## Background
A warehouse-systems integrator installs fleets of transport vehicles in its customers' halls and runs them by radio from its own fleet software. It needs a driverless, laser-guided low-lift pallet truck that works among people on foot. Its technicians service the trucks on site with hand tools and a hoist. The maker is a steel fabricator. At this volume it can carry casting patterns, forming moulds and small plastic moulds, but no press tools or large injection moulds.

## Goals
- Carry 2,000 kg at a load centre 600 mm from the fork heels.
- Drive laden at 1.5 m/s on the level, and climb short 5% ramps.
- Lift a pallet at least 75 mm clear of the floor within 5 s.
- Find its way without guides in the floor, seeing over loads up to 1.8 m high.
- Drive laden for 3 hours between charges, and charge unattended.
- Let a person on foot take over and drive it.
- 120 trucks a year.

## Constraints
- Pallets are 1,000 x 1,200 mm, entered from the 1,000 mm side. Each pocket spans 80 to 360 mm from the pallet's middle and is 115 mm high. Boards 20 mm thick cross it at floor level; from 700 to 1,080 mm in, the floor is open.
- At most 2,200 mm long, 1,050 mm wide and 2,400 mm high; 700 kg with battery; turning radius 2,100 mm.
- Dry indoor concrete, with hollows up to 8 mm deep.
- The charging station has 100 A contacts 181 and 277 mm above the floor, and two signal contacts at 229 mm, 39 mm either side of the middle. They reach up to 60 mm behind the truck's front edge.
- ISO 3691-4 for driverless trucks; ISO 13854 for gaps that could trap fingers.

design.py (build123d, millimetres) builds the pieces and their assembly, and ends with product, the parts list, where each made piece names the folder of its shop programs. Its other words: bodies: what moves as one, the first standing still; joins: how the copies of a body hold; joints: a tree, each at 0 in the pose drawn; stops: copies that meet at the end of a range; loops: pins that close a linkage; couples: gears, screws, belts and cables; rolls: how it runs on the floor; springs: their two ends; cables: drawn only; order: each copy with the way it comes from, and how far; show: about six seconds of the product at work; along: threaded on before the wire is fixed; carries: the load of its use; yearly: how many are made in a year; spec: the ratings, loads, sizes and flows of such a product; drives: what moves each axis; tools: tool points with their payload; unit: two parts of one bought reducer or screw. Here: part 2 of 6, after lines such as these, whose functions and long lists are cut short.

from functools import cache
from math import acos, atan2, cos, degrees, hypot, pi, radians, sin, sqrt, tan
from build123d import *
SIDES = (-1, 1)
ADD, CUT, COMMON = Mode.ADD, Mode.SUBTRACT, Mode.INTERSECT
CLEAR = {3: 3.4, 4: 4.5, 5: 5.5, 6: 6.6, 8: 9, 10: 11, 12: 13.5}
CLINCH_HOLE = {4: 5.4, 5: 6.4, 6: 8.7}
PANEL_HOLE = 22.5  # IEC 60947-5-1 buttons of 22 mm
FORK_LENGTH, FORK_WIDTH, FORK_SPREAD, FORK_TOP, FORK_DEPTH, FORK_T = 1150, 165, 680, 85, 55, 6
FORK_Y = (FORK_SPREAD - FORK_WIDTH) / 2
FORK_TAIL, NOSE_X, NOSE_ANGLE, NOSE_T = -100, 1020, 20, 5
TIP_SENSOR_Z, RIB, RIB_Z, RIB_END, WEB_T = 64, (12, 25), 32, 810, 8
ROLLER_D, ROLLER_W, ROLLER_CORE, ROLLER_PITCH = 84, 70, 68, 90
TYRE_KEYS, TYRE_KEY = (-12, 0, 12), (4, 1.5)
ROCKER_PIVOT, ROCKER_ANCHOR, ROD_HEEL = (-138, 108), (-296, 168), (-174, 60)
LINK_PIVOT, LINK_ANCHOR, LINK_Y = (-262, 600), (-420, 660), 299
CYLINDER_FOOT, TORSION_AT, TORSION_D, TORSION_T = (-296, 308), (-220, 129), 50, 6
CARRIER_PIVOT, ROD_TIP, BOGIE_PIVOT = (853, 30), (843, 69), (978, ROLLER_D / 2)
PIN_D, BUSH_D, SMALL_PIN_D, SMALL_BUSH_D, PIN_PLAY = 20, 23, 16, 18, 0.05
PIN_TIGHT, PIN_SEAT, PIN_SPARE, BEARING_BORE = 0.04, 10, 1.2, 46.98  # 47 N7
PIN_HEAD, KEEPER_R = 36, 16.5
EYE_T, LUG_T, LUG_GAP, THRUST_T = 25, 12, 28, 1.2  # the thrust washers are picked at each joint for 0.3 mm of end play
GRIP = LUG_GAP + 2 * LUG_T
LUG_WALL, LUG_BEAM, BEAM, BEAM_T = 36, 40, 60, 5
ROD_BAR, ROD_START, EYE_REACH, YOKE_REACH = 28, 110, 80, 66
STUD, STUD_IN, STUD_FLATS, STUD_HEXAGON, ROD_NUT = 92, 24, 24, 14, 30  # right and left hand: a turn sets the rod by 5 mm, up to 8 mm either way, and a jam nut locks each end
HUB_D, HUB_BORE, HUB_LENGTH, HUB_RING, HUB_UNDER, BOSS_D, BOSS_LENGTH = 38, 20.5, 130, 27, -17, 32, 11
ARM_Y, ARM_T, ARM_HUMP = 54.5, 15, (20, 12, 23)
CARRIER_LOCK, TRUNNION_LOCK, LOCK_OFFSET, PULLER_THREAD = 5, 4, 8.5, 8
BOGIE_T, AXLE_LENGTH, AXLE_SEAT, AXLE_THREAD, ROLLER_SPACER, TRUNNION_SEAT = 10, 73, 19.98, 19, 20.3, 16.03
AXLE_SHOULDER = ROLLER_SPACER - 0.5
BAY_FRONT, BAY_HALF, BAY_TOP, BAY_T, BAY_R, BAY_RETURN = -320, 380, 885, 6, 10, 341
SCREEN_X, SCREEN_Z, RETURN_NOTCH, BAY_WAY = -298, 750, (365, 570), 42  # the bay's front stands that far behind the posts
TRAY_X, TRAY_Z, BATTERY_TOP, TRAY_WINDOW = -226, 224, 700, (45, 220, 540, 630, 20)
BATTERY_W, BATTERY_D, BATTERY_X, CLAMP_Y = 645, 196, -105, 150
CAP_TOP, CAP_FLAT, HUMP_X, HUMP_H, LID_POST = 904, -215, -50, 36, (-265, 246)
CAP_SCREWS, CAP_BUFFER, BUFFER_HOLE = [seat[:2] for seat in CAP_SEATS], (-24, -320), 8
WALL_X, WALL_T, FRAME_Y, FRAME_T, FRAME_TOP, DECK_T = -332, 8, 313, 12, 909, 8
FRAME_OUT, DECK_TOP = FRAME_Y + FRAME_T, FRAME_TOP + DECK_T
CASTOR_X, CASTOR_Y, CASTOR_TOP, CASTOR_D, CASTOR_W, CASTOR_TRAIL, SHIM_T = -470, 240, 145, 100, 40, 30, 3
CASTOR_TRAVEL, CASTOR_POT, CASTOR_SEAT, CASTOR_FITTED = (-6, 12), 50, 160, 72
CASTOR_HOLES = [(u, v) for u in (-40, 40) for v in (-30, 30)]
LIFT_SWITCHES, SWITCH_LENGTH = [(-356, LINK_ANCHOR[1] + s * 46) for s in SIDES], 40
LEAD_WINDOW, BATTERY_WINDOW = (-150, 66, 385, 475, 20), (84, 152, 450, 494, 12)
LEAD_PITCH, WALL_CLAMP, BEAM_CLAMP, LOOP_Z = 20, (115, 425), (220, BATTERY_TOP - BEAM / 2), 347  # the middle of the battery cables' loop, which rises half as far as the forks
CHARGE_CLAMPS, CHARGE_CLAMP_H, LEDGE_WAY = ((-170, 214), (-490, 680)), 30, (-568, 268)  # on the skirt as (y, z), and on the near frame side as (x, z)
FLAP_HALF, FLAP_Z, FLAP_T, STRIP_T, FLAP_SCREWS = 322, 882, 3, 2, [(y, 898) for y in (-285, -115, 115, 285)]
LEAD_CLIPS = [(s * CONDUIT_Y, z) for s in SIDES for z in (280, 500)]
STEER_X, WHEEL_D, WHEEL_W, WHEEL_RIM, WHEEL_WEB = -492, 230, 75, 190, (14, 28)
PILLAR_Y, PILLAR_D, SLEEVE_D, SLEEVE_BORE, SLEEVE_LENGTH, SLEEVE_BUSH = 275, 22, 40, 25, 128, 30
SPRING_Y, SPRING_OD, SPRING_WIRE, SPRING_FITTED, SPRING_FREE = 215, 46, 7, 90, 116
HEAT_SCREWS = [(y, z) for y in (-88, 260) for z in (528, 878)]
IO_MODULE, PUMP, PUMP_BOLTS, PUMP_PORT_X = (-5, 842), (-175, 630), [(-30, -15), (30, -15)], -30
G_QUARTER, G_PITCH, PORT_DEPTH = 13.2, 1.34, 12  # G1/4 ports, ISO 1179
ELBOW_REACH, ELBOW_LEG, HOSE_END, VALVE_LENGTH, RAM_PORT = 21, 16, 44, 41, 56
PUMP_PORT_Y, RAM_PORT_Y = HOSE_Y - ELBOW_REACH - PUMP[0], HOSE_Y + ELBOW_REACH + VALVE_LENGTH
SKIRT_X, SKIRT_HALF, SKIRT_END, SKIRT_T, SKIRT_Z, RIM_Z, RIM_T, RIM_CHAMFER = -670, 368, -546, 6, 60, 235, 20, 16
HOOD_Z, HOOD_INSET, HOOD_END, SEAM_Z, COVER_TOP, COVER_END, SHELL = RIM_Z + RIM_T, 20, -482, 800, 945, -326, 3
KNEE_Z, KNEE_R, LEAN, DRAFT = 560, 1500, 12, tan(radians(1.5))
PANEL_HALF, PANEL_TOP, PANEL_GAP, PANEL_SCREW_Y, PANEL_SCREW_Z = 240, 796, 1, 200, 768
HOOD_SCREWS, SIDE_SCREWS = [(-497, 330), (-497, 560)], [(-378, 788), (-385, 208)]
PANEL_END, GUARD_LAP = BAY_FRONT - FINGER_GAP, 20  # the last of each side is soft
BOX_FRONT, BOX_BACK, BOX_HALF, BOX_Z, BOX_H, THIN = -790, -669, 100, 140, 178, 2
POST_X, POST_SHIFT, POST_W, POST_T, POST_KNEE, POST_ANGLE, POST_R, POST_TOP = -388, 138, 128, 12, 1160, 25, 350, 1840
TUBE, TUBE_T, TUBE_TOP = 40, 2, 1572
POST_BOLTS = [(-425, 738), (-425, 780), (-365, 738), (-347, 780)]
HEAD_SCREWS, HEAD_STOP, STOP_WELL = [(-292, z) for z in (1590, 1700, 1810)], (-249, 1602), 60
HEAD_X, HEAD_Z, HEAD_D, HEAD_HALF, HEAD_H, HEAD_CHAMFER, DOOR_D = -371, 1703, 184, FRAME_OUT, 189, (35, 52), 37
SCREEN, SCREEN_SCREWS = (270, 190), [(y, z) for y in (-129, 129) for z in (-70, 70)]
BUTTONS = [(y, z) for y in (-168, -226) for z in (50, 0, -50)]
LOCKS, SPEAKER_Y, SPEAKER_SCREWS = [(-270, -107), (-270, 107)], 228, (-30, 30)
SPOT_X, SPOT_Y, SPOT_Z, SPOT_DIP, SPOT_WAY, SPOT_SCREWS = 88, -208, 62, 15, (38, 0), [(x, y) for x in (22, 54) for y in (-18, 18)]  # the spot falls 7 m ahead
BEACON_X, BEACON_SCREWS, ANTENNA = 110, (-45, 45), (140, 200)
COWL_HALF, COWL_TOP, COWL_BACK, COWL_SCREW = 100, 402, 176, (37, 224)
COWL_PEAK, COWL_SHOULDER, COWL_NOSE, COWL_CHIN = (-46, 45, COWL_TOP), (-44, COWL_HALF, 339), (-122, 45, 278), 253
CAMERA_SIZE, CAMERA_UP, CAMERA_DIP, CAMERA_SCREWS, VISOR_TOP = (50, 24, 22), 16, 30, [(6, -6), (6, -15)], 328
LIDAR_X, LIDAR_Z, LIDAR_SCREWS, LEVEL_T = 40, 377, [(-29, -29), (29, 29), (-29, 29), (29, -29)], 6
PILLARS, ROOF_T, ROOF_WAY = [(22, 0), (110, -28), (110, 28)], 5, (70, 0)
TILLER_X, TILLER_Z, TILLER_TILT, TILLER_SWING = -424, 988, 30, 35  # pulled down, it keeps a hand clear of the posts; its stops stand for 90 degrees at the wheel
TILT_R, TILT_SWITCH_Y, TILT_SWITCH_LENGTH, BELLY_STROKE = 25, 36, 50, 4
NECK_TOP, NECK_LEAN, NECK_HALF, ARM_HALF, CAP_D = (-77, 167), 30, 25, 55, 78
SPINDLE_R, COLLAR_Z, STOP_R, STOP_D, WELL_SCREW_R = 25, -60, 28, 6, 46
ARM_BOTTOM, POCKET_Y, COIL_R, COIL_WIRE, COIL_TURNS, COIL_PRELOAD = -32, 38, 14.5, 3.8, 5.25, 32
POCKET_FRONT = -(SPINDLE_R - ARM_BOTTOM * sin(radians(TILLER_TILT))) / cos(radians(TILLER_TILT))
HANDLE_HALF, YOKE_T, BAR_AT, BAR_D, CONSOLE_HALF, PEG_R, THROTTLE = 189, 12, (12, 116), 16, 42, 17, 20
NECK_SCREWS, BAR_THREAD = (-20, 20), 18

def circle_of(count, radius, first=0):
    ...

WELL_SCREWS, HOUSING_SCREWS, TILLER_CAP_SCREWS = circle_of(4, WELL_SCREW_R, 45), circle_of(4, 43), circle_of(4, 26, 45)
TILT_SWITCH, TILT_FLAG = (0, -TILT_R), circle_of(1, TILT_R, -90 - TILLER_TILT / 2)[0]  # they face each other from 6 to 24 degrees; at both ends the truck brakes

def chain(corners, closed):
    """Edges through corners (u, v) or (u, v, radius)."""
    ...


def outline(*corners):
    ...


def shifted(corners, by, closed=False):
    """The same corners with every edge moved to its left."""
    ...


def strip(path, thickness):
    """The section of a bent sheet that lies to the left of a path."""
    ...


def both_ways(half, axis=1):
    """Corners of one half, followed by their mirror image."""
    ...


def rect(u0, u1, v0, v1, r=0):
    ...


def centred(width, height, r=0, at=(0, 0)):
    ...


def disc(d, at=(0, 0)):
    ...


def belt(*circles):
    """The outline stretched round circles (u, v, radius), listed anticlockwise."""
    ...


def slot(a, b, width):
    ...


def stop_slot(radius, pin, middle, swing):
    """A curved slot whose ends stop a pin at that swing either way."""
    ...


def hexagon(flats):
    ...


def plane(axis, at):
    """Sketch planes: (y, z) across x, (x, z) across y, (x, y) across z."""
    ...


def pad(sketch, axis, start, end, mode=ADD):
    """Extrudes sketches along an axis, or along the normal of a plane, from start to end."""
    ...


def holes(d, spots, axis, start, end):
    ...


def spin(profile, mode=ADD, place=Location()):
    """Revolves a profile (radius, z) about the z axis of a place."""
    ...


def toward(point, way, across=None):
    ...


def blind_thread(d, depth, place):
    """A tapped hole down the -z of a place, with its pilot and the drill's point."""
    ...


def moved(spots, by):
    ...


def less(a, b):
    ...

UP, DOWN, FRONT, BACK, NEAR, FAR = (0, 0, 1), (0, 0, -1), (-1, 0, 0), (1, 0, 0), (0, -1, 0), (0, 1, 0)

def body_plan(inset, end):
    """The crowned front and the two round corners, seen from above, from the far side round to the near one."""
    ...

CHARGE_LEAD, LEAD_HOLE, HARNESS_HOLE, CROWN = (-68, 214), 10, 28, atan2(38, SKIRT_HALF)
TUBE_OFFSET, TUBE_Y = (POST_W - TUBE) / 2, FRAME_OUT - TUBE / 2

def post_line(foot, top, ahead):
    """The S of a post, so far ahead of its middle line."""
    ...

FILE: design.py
def make_post_tube():
    with BuildPart() as tube:
        section = Plane((POST_X - TUBE_OFFSET, 0, DECK_TOP)) * (centred(TUBE, TUBE, 2 * TUBE_T) - centred(TUBE - 2 * TUBE_T, TUBE - 2 * TUBE_T, TUBE_T))
        sweep(section.faces(), Plane.XZ * chain(post_line(DECK_TOP, TUBE_TOP, TUBE_OFFSET), False))
    return tube.part


def head_section(r=0):
    """Eight corners, anticlockwise from the floor's far end."""
    y, z = HEAD_HALF - HEAD_CHAMFER[0], HEAD_H - HEAD_CHAMFER[1]
    return both_ways([(y, -HEAD_H, r), (HEAD_HALF, -z, r), (HEAD_HALF, z, r), (y, HEAD_H, r)], 0)


TUBE_NOTCH = (POST_X + POST_SHIFT - POST_W / 2 - HEAD_X - 2, POST_X + POST_SHIFT - POST_W / 2 - HEAD_X + TUBE + 2)
BEACONS = [toward((BEACON_X, s * (HEAD_HALF - HEAD_CHAMFER[0] / 2), HEAD_H - HEAD_CHAMFER[1] / 2), (0, s * HEAD_CHAMFER[1], HEAD_CHAMFER[0]), BACK) for s in SIDES]
SPOT, SPOT_LAMP = Pos(SPOT_X, SPOT_Y, HEAD_H), Rot(0, -SPOT_DIP, 0) * toward((0, 0, SPOT_Z), FRONT, NEAR)
DOOR_EARTH = toward((-DOOR_D / 2, 0, HEAD_H - DOOR_D / 2), (-1, 0, 1))


def make_head_shell():
    corners = head_section(2 * THIN)
    with BuildPart() as shell:
        pad(strip([corners[0][:2], *corners[1:-1], corners[-1][:2]], THIN), "x", 0, HEAD_D)
        pad(rect(*TUBE_NOTCH, -HEAD_H - 5, TUBE_TOP - HEAD_Z + 2), "y", -400, 400, CUT)
        holes(CLINCH_HOLE[6], moved(HEAD_SCREWS, (-HEAD_X, -HEAD_Z)), "y", -400, 400)
        holes(PANEL_HOLE, [less(HEAD_STOP, (HEAD_X, HEAD_Z))], "y", -400, 400)
        for d, spots in ((CLEAR[6], PILLARS), (CLINCH_HOLE[6], moved(SPOT_SCREWS, (SPOT_X, SPOT_Y))), (HARNESS_HOLE, [ROOF_WAY]), (LEAD_HOLE, moved([SPOT_WAY], (SPOT_X, SPOT_Y))), (PANEL_HOLE, [ANTENNA])):
            holes(d, spots, "z", HEAD_H - THIN, HEAD_H)
        for beacon in BEACONS:
            holes(CLEAR[4], [(u, 0) for u in BEACON_SCREWS], Plane(beacon), -THIN, 0)
            holes(8, [(0, 0)], Plane(beacon), -THIN, 0)
    return shell.part


def make_head_floor():
    half = HEAD_HALF - HEAD_CHAMFER[0] - THIN * HEAD_CHAMFER[1] / hypot(*HEAD_CHAMFER)
    with BuildPart() as floor:
        pad(rect(0, HEAD_D, -half, half), "z", -HEAD_H, THIN - HEAD_H)
        pad([rect(*TUBE_NOTCH, s * (HEAD_HALF - TUBE - 1), s * HEAD_HALF) for s in SIDES], "z", -HEAD_H, 0, CUT)
    return floor.part


def make_head_back():
    with BuildPart() as back:
        pad(outline(*shifted(head_section(2 * THIN), THIN, True)), "x", HEAD_D - THIN, HEAD_D)
    return back.part


def make_head_door():
    """An eight-sided face whose flanges flare back to the box at 45 degrees."""
    radius, half = 2 * THIN, sqrt(0.5)
    setback_ = radius * tan(radians(22.5))
    flat = [Vector(0, y, z) for y, z, _ in shifted(head_section(), DOOR_D + setback_, True)]
    length = (DOOR_D - 1.5) / half - setback_
    with BuildPart() as door:
        pad(outline(*[(p.Y, p.Z) for p in flat]), "x", -DOOR_D, THIN - DOOR_D)
        for k, a in enumerate(flat):
            before, b, after = flat[k - 1], flat[(k + 1) % 8], flat[(k + 2) % 8]
            along, span = (b - a).normalized(), (b - a).length
            out = along.cross(Vector(BACK))
            root = a + Vector(-DOOR_D, 0, 0)
            bend = Plane(root, x_dir=out, z_dir=along.cross(out).cross(out) * -1)
            turn = 1 if bend.y_dir.X > 0 else -1
            corner = [(0, 0), (setback_, 0, radius), (setback_ * (1 + half), turn * setback_ * half)]
            pad(strip(corner if turn > 0 else corner[::-1], THIN), bend, 1.5, span - 1.5)
            slope = (out + Vector(BACK)).normalized()
            leaf = Plane(root + out * setback_ + slope * setback_, x_dir=along, z_dir=along.cross(slope))
            spread = [length * half * tan(acos(along.dot(other.normalized())) / 2) for other in (a - before, after - b)]
            pad(outline((1.5, 0), (span - 1.5, 0), (span + spread[1] + 0.2, length), (-spread[0] - 0.2, length)), leaf, 0, THIN * (1 if leaf.z_dir.X > 0 else -1))
        pad(centred(SCREEN[0] - 26, SCREEN[1] - 26, 3), "x", -DOOR_D, THIN - DOOR_D, CUT)
        for d, spots in ((PANEL_HOLE, BUTTONS + LOCKS), (CLEAR[4], SCREEN_SCREWS + [(SPEAKER_Y + u, 0) for u in SPEAKER_SCREWS]), (10, [(SPEAKER_Y, 0)])):
            holes(d, spots, "x", -DOOR_D, THIN - DOOR_D)
        holes(CLINCH_HOLE[6], [(0, 0)], Plane(DOOR_EARTH), -THIN, 0)
    return door.part


COWL_SLOPE = (Vector(COWL_PEAK) - Vector(COWL_NOSE)).normalized()
CAMERA_SILL = Vector(COWL_NOSE[0], 0, COWL_NOSE[2]) + COWL_SLOPE * CAMERA_UP
CAMERA = Pos(CAMERA_SILL) * Rot(0, -CAMERA_DIP, 0) * toward((0, 0, CAMERA_SIZE[1] / 2), FRONT, NEAR)  # it watches the floor from 1.2 m ahead
CAMERA_WINDOW = toward(CAMERA_SILL + COWL_SLOPE * 17, (-COWL_SLOPE.Z, 0, COWL_SLOPE.X), NEAR)
CAMERA_SIDES = [CAMERA * toward((s * CAMERA_SIZE[0] / 2, *spot), (s, 0, 0)) for s in SIDES for spot in CAMERA_SCREWS]


COWL_SECTION = both_ways([(COWL_HALF, HEAD_H), (*COWL_SHOULDER[1:], 2 * THIN), (COWL_PEAK[1], COWL_TOP, 2 * THIN)], 0)


def make_cowl_shell():
    with BuildPart() as shell:
        pad(strip(COWL_SECTION, THIN), "x", COWL_SHOULDER[0], COWL_BACK)
        pad(rect(-60, 0, HEAD_H, COWL_CHIN), "y", -150, 150, CUT)
        holes(69, [(LIDAR_X, 0)], "z", COWL_TOP - THIN, COWL_TOP)
        holes(CLEAR[5], [COWL_SCREW], "y", -150, 150)
    return shell.part


def make_cowl_back():
    with BuildPart() as back:
        pad(outline(*shifted(COWL_SECTION, THIN)), "x", COWL_BACK - THIN, COWL_BACK)
    return back.part


def make_cowl_front():
    """The camera's slope, the nose, the chin and the neck under it."""
    (x, half, z), inner = COWL_NOSE, COWL_HALF - THIN
    with BuildPart() as front:
        pad(strip([COWL_PEAK[::2], (x, z, 2 * THIN), (x, COWL_CHIN, 2 * THIN), (0, COWL_CHIN, THIN), (0, HEAD_H)], THIN), "y", -inner, inner)
        pad([outline((-200, s * half), (x + 5, s * half), (COWL_SHOULDER[0], s * (inner - 2)), (COWL_SHOULDER[0], s * inner), (-200, s * inner)) for s in SIDES], "z", HEAD_H, COWL_CHIN + THIN, CUT)
        pad([rect(-200, -20, s * half, s * inner) for s in SIDES], "z", COWL_CHIN + THIN, 500, CUT)
        pad(centred(CAMERA_SIZE[0] + 1, 38, 1), Plane(CAMERA_WINDOW), -THIN, 0, CUT)
    return front.part


def leaf(*corners):
    """A flat piece of the cowl, in its own plane, and its places on the near and the far side."""
    places = []
    for s in SIDES:
        a, b, c = (Vector(p[0], s * p[1], p[2]) for p in corners[:3])
        frame = Plane(a, x_dir=b - a, z_dir=(b - a).cross(c - a))
        places.append(Location(frame) * Pos(0, 0, THIN / 2 * (1 if frame.z_dir.Y * s > 0 else -1)))
    return outline(*[tuple(frame.to_local_coords(Vector(p)))[:2] for p in corners]), places


COWL_JOINT, COWL_TIP = (COWL_SHOULDER[0] - 0.1, COWL_HALF - THIN, COWL_SHOULDER[2] - 1), (COWL_NOSE[0] + THIN, COWL_NOSE[1] + 0.1, COWL_NOSE[2] - 1)
CHEEK, CHEEKS = leaf(COWL_JOINT, COWL_TIP, (*COWL_TIP[:2], COWL_CHIN), (*COWL_JOINT[:2], COWL_CHIN))
FACET, FACETS = leaf(COWL_JOINT, COWL_TIP, (COWL_SHOULDER[0] - 0.1, COWL_PEAK[1] + 0.1, COWL_TOP - 3))


def make_cowl_cheek():
    return flat_piece(CHEEK, THIN)


def make_cowl_facet():
    return flat_piece(FACET, THIN)


def make_lidar():
    with BuildPart() as lidar:
        pad(centred(72, 72, 6), "z", 0, 8)
        spin([(0, 8), (32.5, 8), (32.5, 52, 2), (0, 52)])
        holes(CLEAR[4], LIDAR_SCREWS, "z", 0, 8)
    return lidar.part


def make_lidar_head():
    with BuildPart() as head:
        spin([(0, 52), (28, 52), (30, 63), (33, 63), (33, 68, 3), (0, 68)])
    return head.part


def make_camera():
    width, height, depth = CAMERA_SIZE
    with BuildPart() as camera:
        pad(centred(width, height, 2), "z", -depth, 0)
        holes(14, [(-13, 0), (13, 0)], "z", -2, 0)
        for s in SIDES:
            holes(4, CAMERA_SCREWS, "x", s * width / 2, s * (width / 2 - 7.5))
    return camera.part


def make_camera_visor():
    """Its cheeks stand on the cowl's slope, and hold the camera tipped down."""
    half, low, bend = CAMERA_SIZE[0] / 2 + THIN, CAMERA_SILL.Z, VISOR_TOP - 2 * THIN
    slope = lambda z: CAMERA_SILL.X + (z - low) * COWL_SLOPE.X / COWL_SLOPE.Z
    brow = CAMERA_SILL.X - 19
    with BuildPart() as visor:
        pad(strip(both_ways([(half, low), (half, VISOR_TOP, 2 * THIN)], 0), THIN), "x", brow, slope(bend))
        pad(outline((slope(low) - 4, low), (slope(low), low), (slope(bend), bend), (slope(bend), VISOR_TOP), (brow, VISOR_TOP), (brow, bend - 8)), "y", -half, half, COMMON)
        for place in CAMERA_SIDES:
            holes(CLEAR[4], [(0, 0)], Plane(place), 0, THIN)
    return visor.part


def make_spot_bracket():
    with BuildPart() as bracket:
        pad(strip([circle_of(1, SPOT_Z + 25, 90 + SPOT_DIP)[0], (0, 0, 6), (70, 0)], 3), "y", -32, 32)
        holes(CLEAR[6], SPOT_SCREWS, "z", 0, 3)
        holes(LEAD_HOLE + 1, [SPOT_WAY], "z", 0, 3)
        holes(CLEAR[5], [(s * 20, 0) for s in SIDES], Plane(SPOT_LAMP), -3, 0)
        holes(8, [(0, 0)], Plane(SPOT_LAMP), -3, 0)
    return bracket.part


def make_spot_lamp():
    with BuildPart() as lamp:
        pad(centred(82, 96, 18), "z", 0, 38)
        fillet(lamp.faces().sort_by(Axis.Z)[-1].edges(), 4)
        spin([(0, 38), (0, 36), (12, 34), (27, 34), (30, 38)], CUT)
        holes(5, [(s * 20, 0) for s in SIDES], "z", 0, 10)
    return lamp.part


def make_beacon():
    with BuildPart() as lamp:
        pad(slot((-54, 0), (54, 0), 24), "z", 0, 8)
        fillet(lamp.faces().sort_by(Axis.Z)[-1].edges(), 2.5)
        holes(4, [(u, 0) for u in BEACON_SCREWS], "z", 0, 6.8)
    return lamp.part


def make_screen():
    with BuildPart() as screen:
        pad(centred(*SCREEN, 8), "z", 0, 8)
        pad(centred(SCREEN[0] - 28, SCREEN[1] - 28, 3), "z", -34, 0)
        pad(centred(226, 138), "z", 6, 8, CUT)
        holes(4, SCREEN_SCREWS, "z", 0, 6.8)
    return screen.part


def make_screen_glass():
    with BuildPart() as glass:
        pad(centred(223, 135), "z", 6, 7.5)
    return glass.part


def make_speaker():
    with BuildPart() as speaker:
        pad(centred(90, 90, 6), "z", 0, 15)
        chamfer(speaker.faces().sort_by(Axis.Z)[-1].edges(), 3)
        pad([slot((-28, v), (28, v), 3) for v in range(-28, 29, 7)], "z", 13.5, 15, CUT)
        holes(4, [(u, 0) for u in SPEAKER_SCREWS], "z", 0, 8)
    return speaker.part


def panel_part(face, barrel=26):
    """What goes through a 22 mm hole: a face above z = 0 and a threaded barrel below."""
    with BuildPart() as part:
        spin([(0, -barrel), (11, -barrel), (11, 0), *face])
    return part.part


def make_button():
    return panel_part([(13, 0), (12, 3), (9, 3), (9, 4, 0.8), (0, 4)])


def make_stop_button():
    return panel_part([(15, 0), (15, 7), (10, 7), (10, 14), (20, 16), (20, 25, 4), (0, 28)], 34)


def make_hood_stop_button():
    return panel_part([(16, 0), (16, 7), (11, 7), (11, 15), (28, 17), (28, 29, 6), (0, 32)], 20)


def make_key_switch():
    with BuildPart() as switch:
        add(panel_part([(14, 0), (13, 6), (0, 6)]))
        pad(centred(3, 18, 1), "z", 6, 22)
    return switch.part


def make_antenna():
    return panel_part([(25, 0), (23, 22, 8), (0, 22)], 14)


def make_stop_ring():
    with BuildPart() as ring:
        spin([(PANEL_HOLE / 2, 0), (28, 0), (28, 1), (PANEL_HOLE / 2, 1)])
    return ring.part


def make_panel_nut():
    with BuildPart() as nut:
        pad(hexagon(27) - disc(22), "z", 0, 5)
    return nut.part


# ---------------------------------------------------------------- tiller

TILLER = Pos(TILLER_X, 0, TILLER_Z)
NECK = Pos(NECK_TOP[0], 0, NECK_TOP[1]) * Rot(0, -NECK_LEAN, 0)
HANDLE = TILLER * NECK


def handle_line(top, inset=0):
    return shifted(both_ways([(-HANDLE_HALF, top), (-HANDLE_HALF, 62, 62), (-52, 0, 70)], 0), inset)


def on_neck(u, v):
    return tuple((NECK * Pos(u, 0, v)).position)[::2]


ARM_STOCK, ARM_WALL, ARM_COLLAR = 2.5, 10, -84
ARM_SIDE = [(-56, ARM_BOTTOM, 12), (47, ARM_BOTTOM, 14), (68, 16, 48), (*on_neck(NECK_HALF, -108), 30), (*on_neck(NECK_HALF, 4), 3), (*on_neck(-NECK_HALF, 4), 3), (*on_neck(-NECK_HALF, -95), 14)]
ARM_FRONT = both_ways([(52, -50), (52, 30, 60), (36, 82, 40), (35, 130, 100), (44, 200)], 0)
ARM_POCKETS = [((POCKET_FRONT, SPINDLE_R, -POCKET_Y, POCKET_Y), COIL_R + COIL_WIRE / 2), ((POCKET_FRONT, SPINDLE_R, -22, 22), 30)]


def arm_skin(proud):
    with BuildPart() as skin:
        loft([plane("y", y) * outline(*shifted(ARM_SIDE, abs(y) * tan(radians(2)) - proud, True)) for y in (-56, 0, 56)], ruled=True)
        pad(outline(*shifted(ARM_FRONT, -proud, True)), "x", -150, 100, COMMON)
    return skin.part


def arm_pattern():
    """The outside of the tiller arm as cast, parted on its middle plane, with stock on the hubs and the neck."""
    with BuildPart() as arm:
        add(arm_skin(ARM_STOCK))  # the collar where the neck leaves the hub
        loft([plane("y", y) * outline(*[on_neck(u, ARM_COLLAR + s * (6 - abs(y) / 20)) for u, s in ((-60, -1), (60, -1), (60, 1), (-60, 1))]) for y in (-56, 0, 56)], ruled=True, mode=COMMON)
        add(arm_skin(0))
        spin([(0, -ARM_HALF - ARM_STOCK), (41, -ARM_HALF - ARM_STOCK), (43, 0), (41, ARM_HALF + ARM_STOCK), (0, ARM_HALF + ARM_STOCK)], place=Rot(90, 0, 0))
    return arm.part


def arm_core():
    """The hollow of the arm, with a print below and one through the neck."""
    inner = NECK_HALF - ARM_WALL
    with BuildPart() as core:
        pad(outline((-18, 28, 4), (35, 28, 4), (35, -21, 4), (41, -21, 1), (56, 14, 36), (*on_neck(inner, -111), 20), (*on_neck(inner, -22), 5), (*on_neck(-inner, -22), 5), (*on_neck(-inner, -97), 24)), "y", -50, 50)
        pad(outline(*shifted(ARM_FRONT, ARM_WALL, True)), "x", -150, 100, COMMON)
        for (x0, x1, y0, y1), roof in ARM_POCKETS:
            pad(rect(x0 + ARM_STOCK, x1 - ARM_STOCK, y0 + ARM_STOCK, y1 - ARM_STOCK, 8), "z", ARM_BOTTOM - 30, roof - ARM_STOCK)
        pad(rect(-20, 20, -18, 18, 8), "z", 0, 34)
        pad(disc(16), Plane(NECK), -30, 28)
    return core.part


def make_tiller_arm():
    with BuildPart() as arm:
        add(arm_pattern())
        add(arm_core(), mode=CUT)
        pad(centred(80, 120), Plane(NECK), 0, 10, CUT)
        for size, roof in ARM_POCKETS:  # room for the spindle and the spring
            pad(rect(*size, 8.5), "z", -50, roof, CUT)
        holes(PIN_D, [(0, 0)], "y", -ARM_HALF, ARM_HALF)
        holes(8, [TILT_FLAG], "y", POCKET_Y, ARM_HALF)
        for s in SIDES:
            holes(90, [(0, 0)], "y", s * ARM_HALF, s * 60)
            for x, z in TILLER_CAP_SCREWS:
                blind_thread(4, 9, toward((x, s * ARM_HALF, z), (0, s, 0)))
        for y in NECK_SCREWS:
            blind_thread(6, 15, NECK * Pos(0, y))
    return arm.part


def make_tiller_cap():
    with BuildPart() as cap:
        spin([(0, 0), (CAP_D / 2, 0), (CAP_D / 2, 2), (CAP_D / 2 - 4, 5), (0, 5)])
        holes(CLEAR[4], TILLER_CAP_SCREWS, "z", 0, 5)
    return cap.part


YOKE_EDGE, GUARD_W, GUARD_DEPTH, GUARD_SCREW_Y, CONSOLE_WALL = rect(-12, 36, -40, 140, 16), 20, 30, 31, 3
CONSOLE_SIDE = [(-34, GUARD_W, 5), (32, GUARD_W, 5), (46, 110, 30), (30, 146, 14), (-22, 146, 10), (-30, 100, 30)]
CONSOLE_SCREWS, WELL_FLOORS = [(-14, 48), (18, 48)], {-1: 3, 1: 12}
CONSOLE_GATE, GATE_RELIEF, WINDOW_LEAN, BELLY_WINDOW = 18, 8, tan(radians(3.5)), 12.2  # the windows' edges lie under the bezels
CONSOLE_BACK = Vector(CONSOLE_SIDE[2][0] - CONSOLE_SIDE[1][0], 0, CONSOLE_SIDE[2][1] - CONSOLE_SIDE[1][1]).normalized()
KEYPAD = toward(Vector(CONSOLE_SIDE[1][0], 0, CONSOLE_SIDE[1][1]) + CONSOLE_BACK * 60, (CONSOLE_BACK.Z, 0, -CONSOLE_BACK.X), FAR)
KEYPAD_SIZE, BELLY_AT = (52, 32), Pos(0, 0, CONSOLE_SIDE[3][1])


def countersunk(d, places):
    for place in places:
        spin([(0, 0), (1.12 * d, 0), (CLEAR[d] / 2, CLEAR[d] / 2 - 1.12 * d), (CLEAR[d] / 2, -YOKE_T), (0, -YOKE_T)], CUT, place)


NECK_HEADS = [Pos(0, y, YOKE_T) for y in NECK_SCREWS]
BAR_HEADS = [toward((BAR_AT[0], s * HANDLE_HALF, BAR_AT[1]), (0, s, 0)) for s in SIDES]


def make_tiller_yoke():
    with BuildPart() as yoke:
        pad(strip(handle_line(140), YOKE_T), "x", -12, 36)
        pad(YOKE_EDGE, "y", -200, 200, COMMON)
        countersunk(6, NECK_HEADS + BAR_HEADS)
        holes(12, [(0, 0)], "z", 0, YOKE_T)
        for s in SIDES:
            blind_thread(5, 11, toward((-12, s * GUARD_SCREW_Y, YOKE_T / 2), FRONT))
    return yoke.part


def make_yoke_lining():
    with BuildPart() as lining:
        pad(strip(handle_line(140, YOKE_T), GUARD_W - YOKE_T), "x", -12, 36)
        pad(YOKE_EDGE, "y", -200, 200, COMMON)
        holes(BAR_D + 0.4, [BAR_AT], "y", -200, 200)
        holes(12.4, [(0, 0)], "z", 0, GUARD_W)
        holes(GATE_RELIEF, [(CONSOLE_GATE, 0)], "z", 0, GUARD_W)  # room for the consoles' gate scars
    return lining.part


def make_hand_guard():
    line = handle_line(112, GUARD_W / 2)
    with BuildPart() as guard:
        sweep(Plane((-12 - GUARD_DEPTH / 2, *line[0][:2])) * centred(GUARD_DEPTH, GUARD_W, 2.5), plane("x", -12 - GUARD_DEPTH / 2) * chain(line, False))
        holes(CLEAR[5], [(s * GUARD_SCREW_Y, YOKE_T / 2) for s in SIDES], "x", -50, 0)
    return guard.part


def console_cup(wall, side):
    """Half of the switch console as a solid, inside a wall of that thickness, with 1.5 degrees of draft."""
    depth = CONSOLE_HALF - wall
    with BuildPart() as cup:
        loft([plane("y", side * y) * outline(*shifted(CONSOLE_SIDE, wall + y * DRAFT, True)) for y in (0, depth)], ruled=True)
        rim = cup.faces().sort_by(Axis.Y)[0 if side < 0 else -1].edges()
        if wall:
            fillet(rim, wall / 2)
        else:
            chamfer(rim, 1.5)
    return cup.part


def console_windows():
    """The seats of the keypad, the belly switch and the hollow pin that keeps the console from turning on the bar. Each widens toward the parting."""
    u, v = (size / 2 + 0.2 for size in KEYPAD_SIZE)
    w = BELLY_WINDOW / 2
    with BuildPart() as windows:
        pad(outline(*both_ways([(-u, v), (0, v + u * WINDOW_LEAN), (u, v)])), Plane(KEYPAD), -6, 4)
        pad(outline(*both_ways([(w, -w), (w + w * WINDOW_LEAN, 0), (w, w)], 0)), "z", 138, 150)
        pad(disc(12.2), "z", GUARD_W - 4, GUARD_W + 6)
    return windows.part


def console(side):
    """The screws pass through the floors of the near half's wells, and cut their threads in the far half's bosses."""
    with BuildPart() as shell:
        add(console_cup(0, side))
        add(console_cup(CONSOLE_WALL, side), mode=CUT)
        for x, z in CONSOLE_SCREWS:
            post = toward((x, 0, z), (0, side, 0))
            floor, root, bore = WELL_FLOORS[side], CONSOLE_HALF - CONSOLE_WALL, 2 if side < 0 else 1.4
            boss = [(6.5, 0)] if side < 0 else [(3.7, 0), (3.8, floor - 3, 1), (6.5, floor - 3)]
            spin([(0, 0), *boss, (7.3, root, CONSOLE_WALL / 2), (9, root), (9, CONSOLE_HALF - 1), (0, CONSOLE_HALF - 1)], place=post)
            spin([(0, 0), (bore, 0), (bore - floor / 100, floor), (4, floor, 0.4), (4.8, CONSOLE_HALF), (0, CONSOLE_HALF)], CUT, post)
        holes(BAR_D + 0.3, [BAR_AT], "y", side * 30, side * 50)
        pad(Pos(*BAR_AT) * stop_slot(PEG_R, 4, -90, THROTTLE), "y", side * 30, side * 50, CUT)
        add(console_windows(), mode=CUT)
    return shell.part


def make_near_console():
    return console(-1)


def make_far_console():
    return console(1)


def make_butterfly():
    with BuildPart() as wing:
        pad([disc(48), belt((0, 0, 19), (26, 10, 9)), belt((0, 0, 19), (-28, -4, 9))], "y", -13, 13)
        holes(BAR_D + 0.4, [(0, 0)], "y", -13, 13)
        holes(4.15, [(0, -PEG_R)], "y", -13, 13)
    return wing.part


def make_grip():
    with BuildPart() as grip:
        spin([(0.485 * BAR_D, 0), (15, 0), (17, 50, 200), (15, 101), (0.485 * BAR_D, 101)])
    return grip.part


def make_belly_switch():
    low = BELLY_STROKE + 1
    with BuildPart() as switch:
        pad(outline((-26, low), (14, low), (12, 20, 9), (-34, 24, 10), (-40, low + 2, 3)), "y", -52, 52)
        fillet([e for f in switch.faces().filter_by(Axis.Y) for e in f.edges()], 2.5)
        pad(centred(7, 7), "z", -12, low)
        pad(centred(9, 9), "z", -14, -12)
    return switch.part


def make_belly_switch_base():
    with BuildPart() as base:
        pad(centred(12, 12), "z", -20, 1)
        pad(centred(16, 16), "z", 0.05, 1)
        pad(centred(16, 16), "z", -6, -3.3)  # collar behind the console's wall
        pad(centred(7.1, 7.1), "z", -12, 1, CUT)
        pad(centred(9.1, 9.1), "z", -14.5 - BELLY_STROKE, -12, CUT)
    return base.part


def make_keypad():
    """Lift, horn and lower; the console's halves hold it between bezel and collar."""
    width, height = KEYPAD_SIZE
    with BuildPart() as keypad:
        pad(centred(width, height), "z", -6, 0.05)
        pad(centred(width + 6, height + 6, 3), "z", 0.05, 2)
        pad(centred(width + 4, height + 4), "z", -6, -3.85)
        pad([centred(14, 24, 3, (17 * k, 0)) for k in (-1, 0, 1)], "z", 2, 4)
    return keypad.part


# ---------------------------------------------------------------- fork frame and lift linkage

CLAMP_SCREWS = [(TRAY_X - BEAM / 2, s * CLAMP_Y + u) for s in SIDES for u in (-18, 18)]
RIVET_FLANGE, CLIP_REACH, CLAMP_H = PANEL_GAP - 0.03, 12, 27
CLAMP_Z = BATTERY_TOP + RIVET_FLANGE
CYLINDER_LENGTH = hypot(*less(LINK_PIVOT, CYLINDER_FOOT))
CYLINDER_WAY = Vector(LINK_PIVOT[0] - CYLINDER_FOOT[0], 0, LINK_PIVOT[1] - CYLINDER_FOOT[1]).normalized()
ROD_LENGTH = ROD_TIP[0] - EYE_REACH - ROD_HEEL[0] - ROD_START - ROD_NUT


def flat_piece(sketch, thickness, *bores):
    """A plate about its middle plane, with holes (diameter, spots)."""
    with BuildPart() as plate:
        pad(sketch, "z", -thickness / 2, thickness / 2)
        for d, spots in bores:
            holes(d, spots, "z", -thickness, thickness)
    return plate.part


def turned(profile):
    with BuildPart() as piece:
        spin(profile)
    return piece.part


def turned_hexagon(profile, flats=19):
    with BuildPart() as piece:
        spin(profile)
        pad(hexagon(flats), "z", min(z for _, z in profile), max(z for _, z in profile), COMMON)
    return piece.part


def make_battery_tray():
    half = BAY_HALF - BAY_T
    with BuildPart() as tray:
        pad(strip([(TRAY_X, BATTERY_TOP), (TRAY_X, TRAY_Z, 14), (-BAY_T, TRAY_Z)], BAY_T), "y", -half, half)
        pad([outline((-BAY_T, s * half), (-BAY_T - 12, s * half), (-BAY_T, s * (half - 12))) for s in SIDES], "z", TRAY_Z, TRAY_Z + BAY_T, CUT)
        holes(5, [(y + CLIP_REACH, z) for y, z in LEAD_CLIPS], "x", TRAY_X, TRAY_X + BAY_T)
        inner, outer, *rest = TRAY_WINDOW  # with the battery out, a hand reaches the ram's pin and the pump's screws
        pad([rect(s * inner, s * outer, *rest) for s in SIDES], "x", TRAY_X, TRAY_X + BAY_T, CUT)
    return tray.part


def beam(half, nuts=()):
    with BuildPart() as tube:
        pad(centred(BEAM, BEAM, 2 * BEAM_T) - centred(BEAM - 2 * BEAM_T, BEAM - 2 * BEAM_T, BEAM_T), "y", -half, half)
        holes(6, [(0, 0)], "x", -BEAM / 2 if nuts else BEAM / 2, 0)  # vent for the welder
        if nuts:
            holes(9, [(0, y) for y in nuts], "z", 0, BEAM / 2)
            holes(6, [(BEAM_CLAMP[0], 0)], "x", -BEAM / 2, 0)
    return tube.part


def make_bay_beam():
    return beam(BAY_HALF - BAY_T, [y for _, y in CLAMP_SCREWS])


def make_frame_beam():
    return beam(FRAME_Y)


def make_pivot_lug():
    return flat_piece(outline((-LUG_WALL, -26), (24, -26, 24), (24, LUG_BEAM), (-LUG_WALL, LUG_BEAM)), LUG_T, (PIN_D, [(0, 0)]), (5, [(-KEEPER_R, 0)]))


def make_heel_cheek():
    back, low, high = -BAY_T - ROCKER_PIVOT[0], FORK_TOP - ROCKER_PIVOT[1], TRAY_Z - ROCKER_PIVOT[1]
    return flat_piece(outline((-32, low, 18), (back, low), (back, high), (20, high), (-32, 26, 30)), LUG_T, (PIN_D, [(0, 0)]), (5, [(KEEPER_R, 0)]))


def make_fork_rib():
    """Flat bar inside each flange. With 2,000 kg at one point of the load centre, the fork bends at 141 MPa."""
    with BuildPart() as rib:
        pad(centred(*RIB), "x", FORK_TAIL, RIB_END)
    return rib.part


def make_heel_web():
    """With tray, bay back and heel tie it closes a box, which takes the fork's 2.95 kN m to the bay's side at 18 MPa."""
    cheek, flange, under, foot, side = GRIP / 2, FORK_WIDTH / 2 - FORK_T, FORK_TOP - FORK_T, FORK_TOP - FORK_DEPTH, BAY_HALF - BAY_T - FORK_Y
    return flat_piece(outline((cheek, under), (flange, under, 8), (flange, RIB_Z + RIB[1]), (flange - RIB[0], RIB_Z + RIB[1]), (flange - RIB[0], foot), (96, foot, 6), (side, 52), (side, TRAY_Z), (cheek, TRAY_Z)), WEB_T)


def make_heel_tie():
    cheek, side = FORK_Y + GRIP / 2, BAY_HALF - BAY_T
    return flat_piece(outline((FORK_TAIL, cheek), (-BAY_T, cheek), (-BAY_T, side - BAY_R), (-BAY_T - BAY_R, side), (FORK_TAIL, side)), BAY_T)


def make_bay_front():
    """It reaches below the flap at full lift, and so screens the links from a hand."""
    return flat_piece(rect(BAY_T - BAY_HALF, BAY_HALF - BAY_T, SCREEN_Z, BAY_TOP), BAY_T)


def make_finger_guard():
    """The links swing the bay 11 mm away at half lift, and back. This soft lip on the side panel's edge gives way to a finger there."""
    return flat_piece(rect(PANEL_END - GUARD_LAP, COVER_END - 2, 96, 888, 3), SHELL)


def make_cap_shelf():
    return flat_piece(outline((SCREEN_X + BAY_T, BAY_HALF - BAY_T), (SCREEN_X + BAY_T, 232), (-222, 232, 6), (-222, 334, 6), (-36, 334, 6), (-36, BAY_HALF - BAY_T)), BAY_T, (6, [*CAP_SCREWS, LID_POST]))


def make_battery_clamp():
    return flat_piece(rect(-20, 76, -32, 32, 8), 8, (CLEAR[6], [(0, -18), (0, 18)]))


PAD_T, PAD_SQUEEZED, STOP_T = 3, 2.5, 8


def make_clamp_pad():
    return flat_piece(rect(56, 76, -24, 24), PAD_T)


def make_battery_stop():
    """It holds a corner of the battery, with 1 mm of room, against the bay's back."""
    x, y = BATTERY_X - BATTERY_D / 2 - 1, BATTERY_W / 2 + 1
    return flat_piece(outline((x, y - 60), (x, y, 4), (x + 140, y), (x + 140, y + 20), (x - STOP_T, y + 20), (x - STOP_T, y - 60)), STOP_T)


def make_rocker():
    anchor, heel = less(ROCKER_ANCHOR, ROCKER_PIVOT), less(ROD_HEEL, ROCKER_PIVOT)
    return flat_piece(belt((0, 0, 24), (*anchor, 23), (*heel, 21)), EYE_T, (BUSH_D, [(0, 0), anchor, heel]))


def make_torsion_tube():
    """It makes both forks rise together: 2,000 kg set 100 mm off the middle twists it at 35 MPa."""
    with BuildPart() as tube:
        pad(disc(TORSION_D) - disc(TORSION_D - 2 * TORSION_T), "y", EYE_T / 2 - FORK_Y, FORK_Y - EYE_T / 2)
        holes(6, [(0, 0)], "z", -TORSION_D, 0)  # vent for the welder
    return tube.part


def make_upper_link():
    anchor = less(LINK_ANCHOR, LINK_PIVOT)
    return flat_piece(slot((0, 0), anchor, 46), EYE_T, (BUSH_D, [(0, 0), anchor]))


YOKE_HALF, YOKE_SLOT = 17, 46

YOKE_SIDE = outline((-YOKE_HALF, -YOKE_HALF, 16), (YOKE_REACH, -YOKE_HALF), (YOKE_REACH, YOKE_HALF), (-YOKE_HALF, YOKE_HALF, 16))
YOKE_GAP = rect(-34, YOKE_SLOT, -LUG_GAP / 2, LUG_GAP / 2, 6.5)


def make_rod_yoke():
    with BuildPart() as yoke:
        pad(YOKE_SIDE, "y", -GRIP / 2, GRIP / 2)
        pad(YOKE_GAP, "z", -YOKE_HALF, YOKE_HALF, CUT)
        holes(PIN_D, [(0, 0)], "y", -GRIP, GRIP)
        holes(5, [(KEEPER_R, 0)], "y", -GRIP, GRIP)
        holes(20, [(0, 0)], "x", YOKE_SLOT - 2, YOKE_REACH)
    return yoke.part


def make_rod_stud():
    with BuildPart() as stud:
        spin(both_ways([(0, STUD / 2), (8.5, STUD / 2), (10, STUD / 2 - 1.5)]))
        pad(hexagon(STUD_FLATS), "z", -STUD_HEXAGON / 2, STUD_HEXAGON / 2)
    return stud.part


def make_rod_nut():
    """Welded on the push rod's end, it gives it a left-hand thread."""
    return flat_piece(hexagon(30), ROD_NUT, (20, [(0, 0)]))


def make_push_rod():
    with BuildPart() as rod:
        pad(centred(ROD_BAR, ROD_BAR), "x", 0, ROD_LENGTH)
    return rod.part


def make_rod_eye():
    """Its neck arches over the carrier's hub."""
    top, low = ROD_HEEL[1] - ROD_TIP[1] + ROD_BAR / 2, ROD_HEEL[1] - ROD_TIP[1] - ROD_BAR / 2
    shape = outline((-EYE_REACH, low), (-62, low), (-42, -4.5, 15), (-21, -5, 15), (14.5, -19.5, 13), (14.5, 17, 13), (-28, 9.5), (-EYE_REACH, top))
    return flat_piece(shape, EYE_T, (SMALL_BUSH_D, [(0, 0)]))


def sleeve(outside, bore, length, lead=0.5):
    r, b, h = outside / 2, bore / 2, length / 2
    return [(b + lead, -h), (r - lead, -h), (r, lead - h), (r, h - lead), (r - lead, h), (b + lead, h), (b, h - lead), (b, lead - h)]


def make_carrier_hub():
    """Between the seats of its bushes the wall is thicker: cranks and arms twist and bend it there at 103 MPa."""
    h, seat, drilled = HUB_LENGTH / 2, BUSH_D / 2, BUSH_D / 2 - 0.15
    floor = h - EYE_T - 1.5
    return turned(both_ways([(HUB_BORE / 2, floor - 1.15), (drilled, floor - 0.5), (drilled, floor), (seat, floor), (seat, h - 0.5), (seat + 0.5, h), (HUB_D / 2 - 0.5, h), (HUB_D / 2, h - 0.5)]))


def make_fork_boss():
    with BuildPart() as boss:
        spin(sleeve(BOSS_D, PIN_D, BOSS_LENGTH))
        holes(CARRIER_LOCK, [(0, 0)], "x", -BOSS_D, BOSS_D)
    return boss.part


def round_hub(*circles):
    """A lever that rings the carrier's hub, but for a flat toward the floor; it is welded on both faces."""
    return (belt((0, 0, HUB_RING), *circles) & rect(-200, 200, HUB_UNDER, 200)) - disc(HUB_D)


def make_carrier_arm():
    """One arm takes all the side force of a laden bogie that skids, 4 kN, at 290 MPa beside the hub; so it is S690."""
    x, z = less(BOGIE_PIVOT, CARRIER_PIVOT)
    with BuildPart() as arm:
        add(flat_piece(round_hub((x, z, 17.5), ARM_HUMP), ARM_T, (SMALL_PIN_D, [(x, z)])))
        holes(TRUNNION_LOCK, [(x - LOCK_OFFSET, 0)], "y", z - 25, z + 25)
    return arm.part


def make_carrier_crank():
    eye = less(ROD_TIP, CARRIER_PIVOT)
    return flat_piece(round_hub((*eye, 14.5)), LUG_T, (SMALL_PIN_D, [eye]))


ROLLERS = [(s * ROLLER_PITCH / 2, 0) for s in SIDES]


def make_bogie_plate():
    with BuildPart() as plate:
        pad(belt((*ROLLERS[0], 21), (*ROLLERS[1], 21)), "z", 0, BOGIE_T)
        holes(SMALL_BUSH_D, [(0, 0)], "z", 0, BOGIE_T)
        with Locations(*[(*at, BOGIE_T) for at in ROLLERS]):
            CounterSinkHole(CLEAR[10] / 2, 11.2, counter_sink_angle=90)
    return plate.part


def keyed_rim():
    """The grooves of a roller's core, which its tyre fills, from the top down."""
    r, (width, depth) = ROLLER_CORE / 2, TYRE_KEY
    return [(r - depth * deep, z + s * width / 2) for z in TYRE_KEYS[::-1] for s, deep in ((1, 0), (1, 1), (-1, 1), (-1, 0))]


def make_roller_core():
    """Seats for two 6204 bearings."""
    r, h = ROLLER_CORE / 2, ROLLER_W / 2
    end = [(20.5, ROLLER_SPACER), (BEARING_BORE / 2, ROLLER_SPACER), (BEARING_BORE / 2, h - 0.5), (24, h), (r - 0.5, h), (r, h - 0.5)]
    return turned(end + keyed_rim() + both_ways(end)[len(end):])


def make_roller_tyre():
    r, h = ROLLER_D / 2, ROLLER_W / 2
    return turned(both_ways([(ROLLER_CORE / 2, h - 1), (r - 2.5, h - 1), (r, h - 3.5)]) + keyed_rim()[::-1])


def make_roller_axle():
    """The inner rings stand still under the load, so they slide on, and have end play."""
    h, seat = AXLE_LENGTH / 2, AXLE_SEAT / 2
    with BuildPart() as axle:
        spin(both_ways([(0, h), (seat - 0.5, h), (seat, h - 0.5), (seat, AXLE_SHOULDER), (12.5, AXLE_SHOULDER)]))
        for s in SIDES:
            blind_thread(10, AXLE_THREAD, toward((0, 0, s * h), (0, 0, s)))
    return axle.part


def headed_pin(d, head, groove, clip, seat=()):
    """A DIN 471 groove lies beyond the second lug, with room for the welder."""
    r, start = (d - PIN_PLAY) / 2, -GRIP - PIN_SPARE
    end = start - clip - 0.1
    return [(0, 3), (head / 2 - 0.5, 3), (head / 2, 2.5), (head / 2, 0), *(seat or [(r, 0)]), (r, start), (groove / 2, start), (groove / 2, end), (r, end), (r, end - 1.5), (r - 1, end - 2.5), (0, end - 2.5)]


KEEPER_NOTCH = slot((KEEPER_R, 0), (KEEPER_R + 8, 0), CLEAR[5])


def make_pivot_pin():
    """It is pushed in by hand; a screw through the notch clamps its head to the lug, so that it cannot turn."""
    with BuildPart() as pin:
        spin(headed_pin(PIN_D, PIN_HEAD, 19, 1.2))
        pad(KEEPER_NOTCH, "z", 0, 3, CUT)
    return pin.part


def make_eye_pin():
    """Its seat is pressed into the first crank, on the bench."""
    tight = (SMALL_PIN_D + PIN_TIGHT) / 2
    return turned(headed_pin(SMALL_PIN_D, 21, 15.2, 1, [(tight, 0), (tight, -PIN_SEAT), ((SMALL_PIN_D - PIN_PLAY) / 2, -PIN_SEAT - 0.5)]))


def plain_pin(length):
    r, h = (PIN_D - PIN_PLAY) / 2, length / 2
    return turned(both_ways([(0, h), (r - 1, h), (r, h - 1)]))


def make_carrier_pin():
    with BuildPart() as pin:
        add(plain_pin(FORK_WIDTH))
        holes(CARRIER_LOCK, [(0, FORK_WIDTH / 2 - FORK_T - BOSS_LENGTH / 2)], "y", -PIN_D, PIN_D)
    return pin.part


def make_trunnion():
    """The spring pin lies in its groove however it is turned, and a screw in its head pulls it out."""
    tight, free, end = TRUNNION_SEAT / 2, (SMALL_PIN_D - PIN_PLAY) / 2, -ARM_T - BOGIE_T
    floor, (near, far) = LOCK_OFFSET - TRUNNION_LOCK / 2 - 0.1, [-ARM_T / 2 - s * (TRUNNION_LOCK / 2 + 0.1) for s in SIDES]
    with BuildPart() as trunnion:
        spin([(0, 3), (10, 3), (10.5, 2.5), (10.5, 0), (tight, 0), (tight, near), (floor, near), (floor, far), (tight, far), (tight, 0.5 - ARM_T), (free, -ARM_T), (free, end + 1), (free - 1, end), (0, end)])
        blind_thread(6, PULLER_THREAD, Pos(0, 0, 3))
    return trunnion.part


def make_cylinder_barrel():
    with BuildPart() as barrel:
        spin([(0, 30), (27, 30), (29, 32), (29, 212), (31, 212), (31, 235), (17.55, 235), (17.55, 195), (22.5, 195), (22.5, 42), (0, 42)])
        pad([disc(44), rect(-20, 20, 0, 32)], "y", -EYE_T / 2, EYE_T / 2)
        holes(PIN_D, [(0, 0)], "y", -EYE_T, EYE_T)
        pad(disc(22, (0, RAM_PORT)), "y", RAM_PORT_Y, -25)
        holes(G_QUARTER, [(0, RAM_PORT)], "y", RAM_PORT_Y, RAM_PORT_Y + PORT_DEPTH)
        holes(6, [(0, RAM_PORT)], "y", RAM_PORT_Y, -20)
    return barrel.part


def make_cylinder_rod():
    with BuildPart() as rod:
        spin([(0, 42), (22.45, 42), (22.45, 75), (17.5, 75), (17.5, CYLINDER_LENGTH - 32), (0, CYLINDER_LENGTH - 32)])
        pad([disc(44, (0, CYLINDER_LENGTH)), rect(-12, 12, CYLINDER_LENGTH - 34, CYLINDER_LENGTH)], "y", -EYE_T / 2, EYE_T / 2)
        holes(PIN_D, [(0, CYLINDER_LENGTH)], "y", -EYE_T, EYE_T)
    return rod.part


def make_burst_valve():
    """It screws into the ram, and shuts if the oil leaves faster than the lowering valve lets it."""
    return turned_hexagon([(3, -PORT_DEPTH), (G_QUARTER / 2, -PORT_DEPTH), (G_QUARTER / 2, 0), (11, 0), (11, VALVE_LENGTH), (G_QUARTER / 2, VALVE_LENGTH), (G_QUARTER / 2, VALVE_LENGTH - PORT_DEPTH), (3, VALVE_LENGTH - PORT_DEPTH)])


def make_hose_elbow():
    """Its stud runs down z into a port, where the nut locks it at any angle; the hose leaves along x."""
    with BuildPart() as elbow:
        pad(disc(G_QUARTER), "z", -ELBOW_REACH - 10, 0)
        pad(hexagon(19), "z", -ELBOW_REACH, 7 - ELBOW_REACH)
        pad(centred(16, 14, 2), "z", -8, 8)
        pad(disc(G_QUARTER), "x", 0, ELBOW_LEG + 8)
        holes(5, [(0, 0)], "z", -ELBOW_REACH - 10, 3)
        holes(5, [(0, 0)], "x", 0, ELBOW_LEG + 8)
    return elbow.part


def make_hose_end():
    """Swivel nut and crimped ferrule."""
    return turned_hexagon([(G_QUARTER / 2, 0), (11, 0), (11, 14), (6, 14), (6, 17), (9, 17), (9, HOSE_END), (2, HOSE_END), (2, 8), (G_QUARTER / 2, 8)])


def make_battery():
    height = CLAMP_Z - PAD_SQUEEZED - TRAY_Z - BAY_T
    with BuildPart() as battery:
        pad(centred(BATTERY_D, BATTERY_W, 6), "z", 0, height)
        pad(centred(70, 56, 4, (-30, 50)), "z", height, height + 26)  # 350 A plug with signal contacts
        for s in SIDES:  # lifting eyes
            pad(outline((-30, height), (30, height), (22, height + 45, 15), (-22, height + 45, 15)) - disc(24, (0, height + 24)), "y", s * 290, s * 296)
    return battery.part


# ---------------------------------------------------------------- drive frame

WALL_FRONT, CASTOR_DECK = WALL_X - WALL_T, CASTOR_TOP + SHIM_T + FRAME_T
CASTOR_BOLTS, CASTOR_PLATE = moved(CASTOR_HOLES, (CASTOR_X, CASTOR_Y)), centred(104, 84, 10)
DECK_WAY, POST_WAY = (-600, 262), (POST_X - TUBE_OFFSET, 296)


def make_back_wall():
    with BuildPart() as wall:
        pad(rect(-FRAME_Y, FRAME_Y, 70, FRAME_TOP), "x", WALL_FRONT, WALL_X)
        pad([centred(56, 130, 8, (s * FRAME_Y, LINK_ANCHOR[1])) for s in SIDES], "x", WALL_FRONT, WALL_X, CUT)
        pad([rect(*LEAD_WINDOW), rect(*BATTERY_WINDOW), rect(-55, 220, 540, 840, 30), rect(-250, -130, 700, 850, 30)], "x", WALL_FRONT, WALL_X, CUT)
        holes(6, [*HEAT_SCREWS, WALL_CLAMP], "x", WALL_FRONT, WALL_X)
        holes(5, FLAP_SCREWS, "x", WALL_FRONT, WALL_X)
        holes(CLEAR[8], moved(PUMP_BOLTS, PUMP), "x", WALL_FRONT, WALL_X)
    return wall.part


def make_frame_side():
    shape = outline((-540, CASTOR_DECK), (WALL_X, CASTOR_DECK), (WALL_X, FRAME_TOP), (-480, FRAME_TOP), (-540, 470))
    vents = [rect(-465, -375, 240, 305, 20), rect(-465, -375, 520, 600, 20), rect(-445, -370, 815, 875, 20)]
    return flat_piece(shape - vents, FRAME_T, (PIN_D, [LINK_ANCHOR]), (12, POST_BOLTS), (6, [*HOOD_SCREWS, *SIDE_SCREWS, CHARGE_CLAMPS[1]]), (5, moved([LINK_ANCHOR], (KEEPER_R, 0))))


def make_castor_deck():
    shape = (outline(*body_plan(SKIRT_T, SKIRT_END)) + rect(SKIRT_END - 1, WALL_FRONT, 0, FRAME_OUT)) & rect(-700, 0, 160, 400)
    return flat_piece(shape, FRAME_T, (10, CASTOR_BOLTS), (CASTOR_POT + 2, [(CASTOR_X, CASTOR_Y)]), (HARNESS_HOLE, [DECK_WAY]))


def make_castor_shim():
    """Changed for a thinner or thicker one as the drive tyre wears, so that the empty truck presses each castor in by 6 mm."""
    return flat_piece(CASTOR_PLATE, SHIM_T, (CLEAR[10], CASTOR_HOLES), (CASTOR_POT + 2, [(0, 0)]))


def make_upper_deck():
    with BuildPart() as deck:
        pad(rect(-480 - TILLER_X, WALL_X - TILLER_X, -FRAME_OUT, FRAME_OUT), "z", 0, DECK_T)
        pad([disc(34), stop_slot(STOP_R, STOP_D, 0, TILLER_SWING)], "z", 0, DECK_T, CUT)
        holes(HARNESS_HOLE, [(POST_WAY[0] - TILLER_X, s * POST_WAY[1]) for s in SIDES], "z", 0, DECK_T)
        holes(6, WELL_SCREWS, "z", 0, DECK_T)
        with Locations(*[(*at, DECK_T) for at in HOUSING_SCREWS]):
            CounterSinkHole(CLEAR[6] / 2, 6.72, counter_sink_angle=90)
    return deck.part


def make_link_lug():
    wall = WALL_FRONT - LINK_ANCHOR[0]
    return flat_piece(outline(*both_ways([(wall, 60), (30, 60, 20), (-26, 16, 20)])), LUG_T, (PIN_D, [(0, 0)]), (12, [less(at, LINK_ANCHOR) for at in LIFT_SWITCHES]))


def make_spring_ledge():
    """It holds a pillar's foot and a spring's guide; its nose leads the charging cables up past the drive unit."""
    nose = LEDGE_WAY[0] - 24
    shape = outline((-535, FRAME_Y), (nose, LEDGE_WAY[1] + 24, 12), (nose, LEDGE_WAY[1] - 24, 12), (-520, 190, 15), (WALL_FRONT, 190), (WALL_FRONT, FRAME_Y))
    return flat_piece(shape, FRAME_T, (12, [(STEER_X, SPRING_Y)]), (PILLAR_D, [(STEER_X, PILLAR_Y)]), (HARNESS_HOLE, [LEDGE_WAY]))
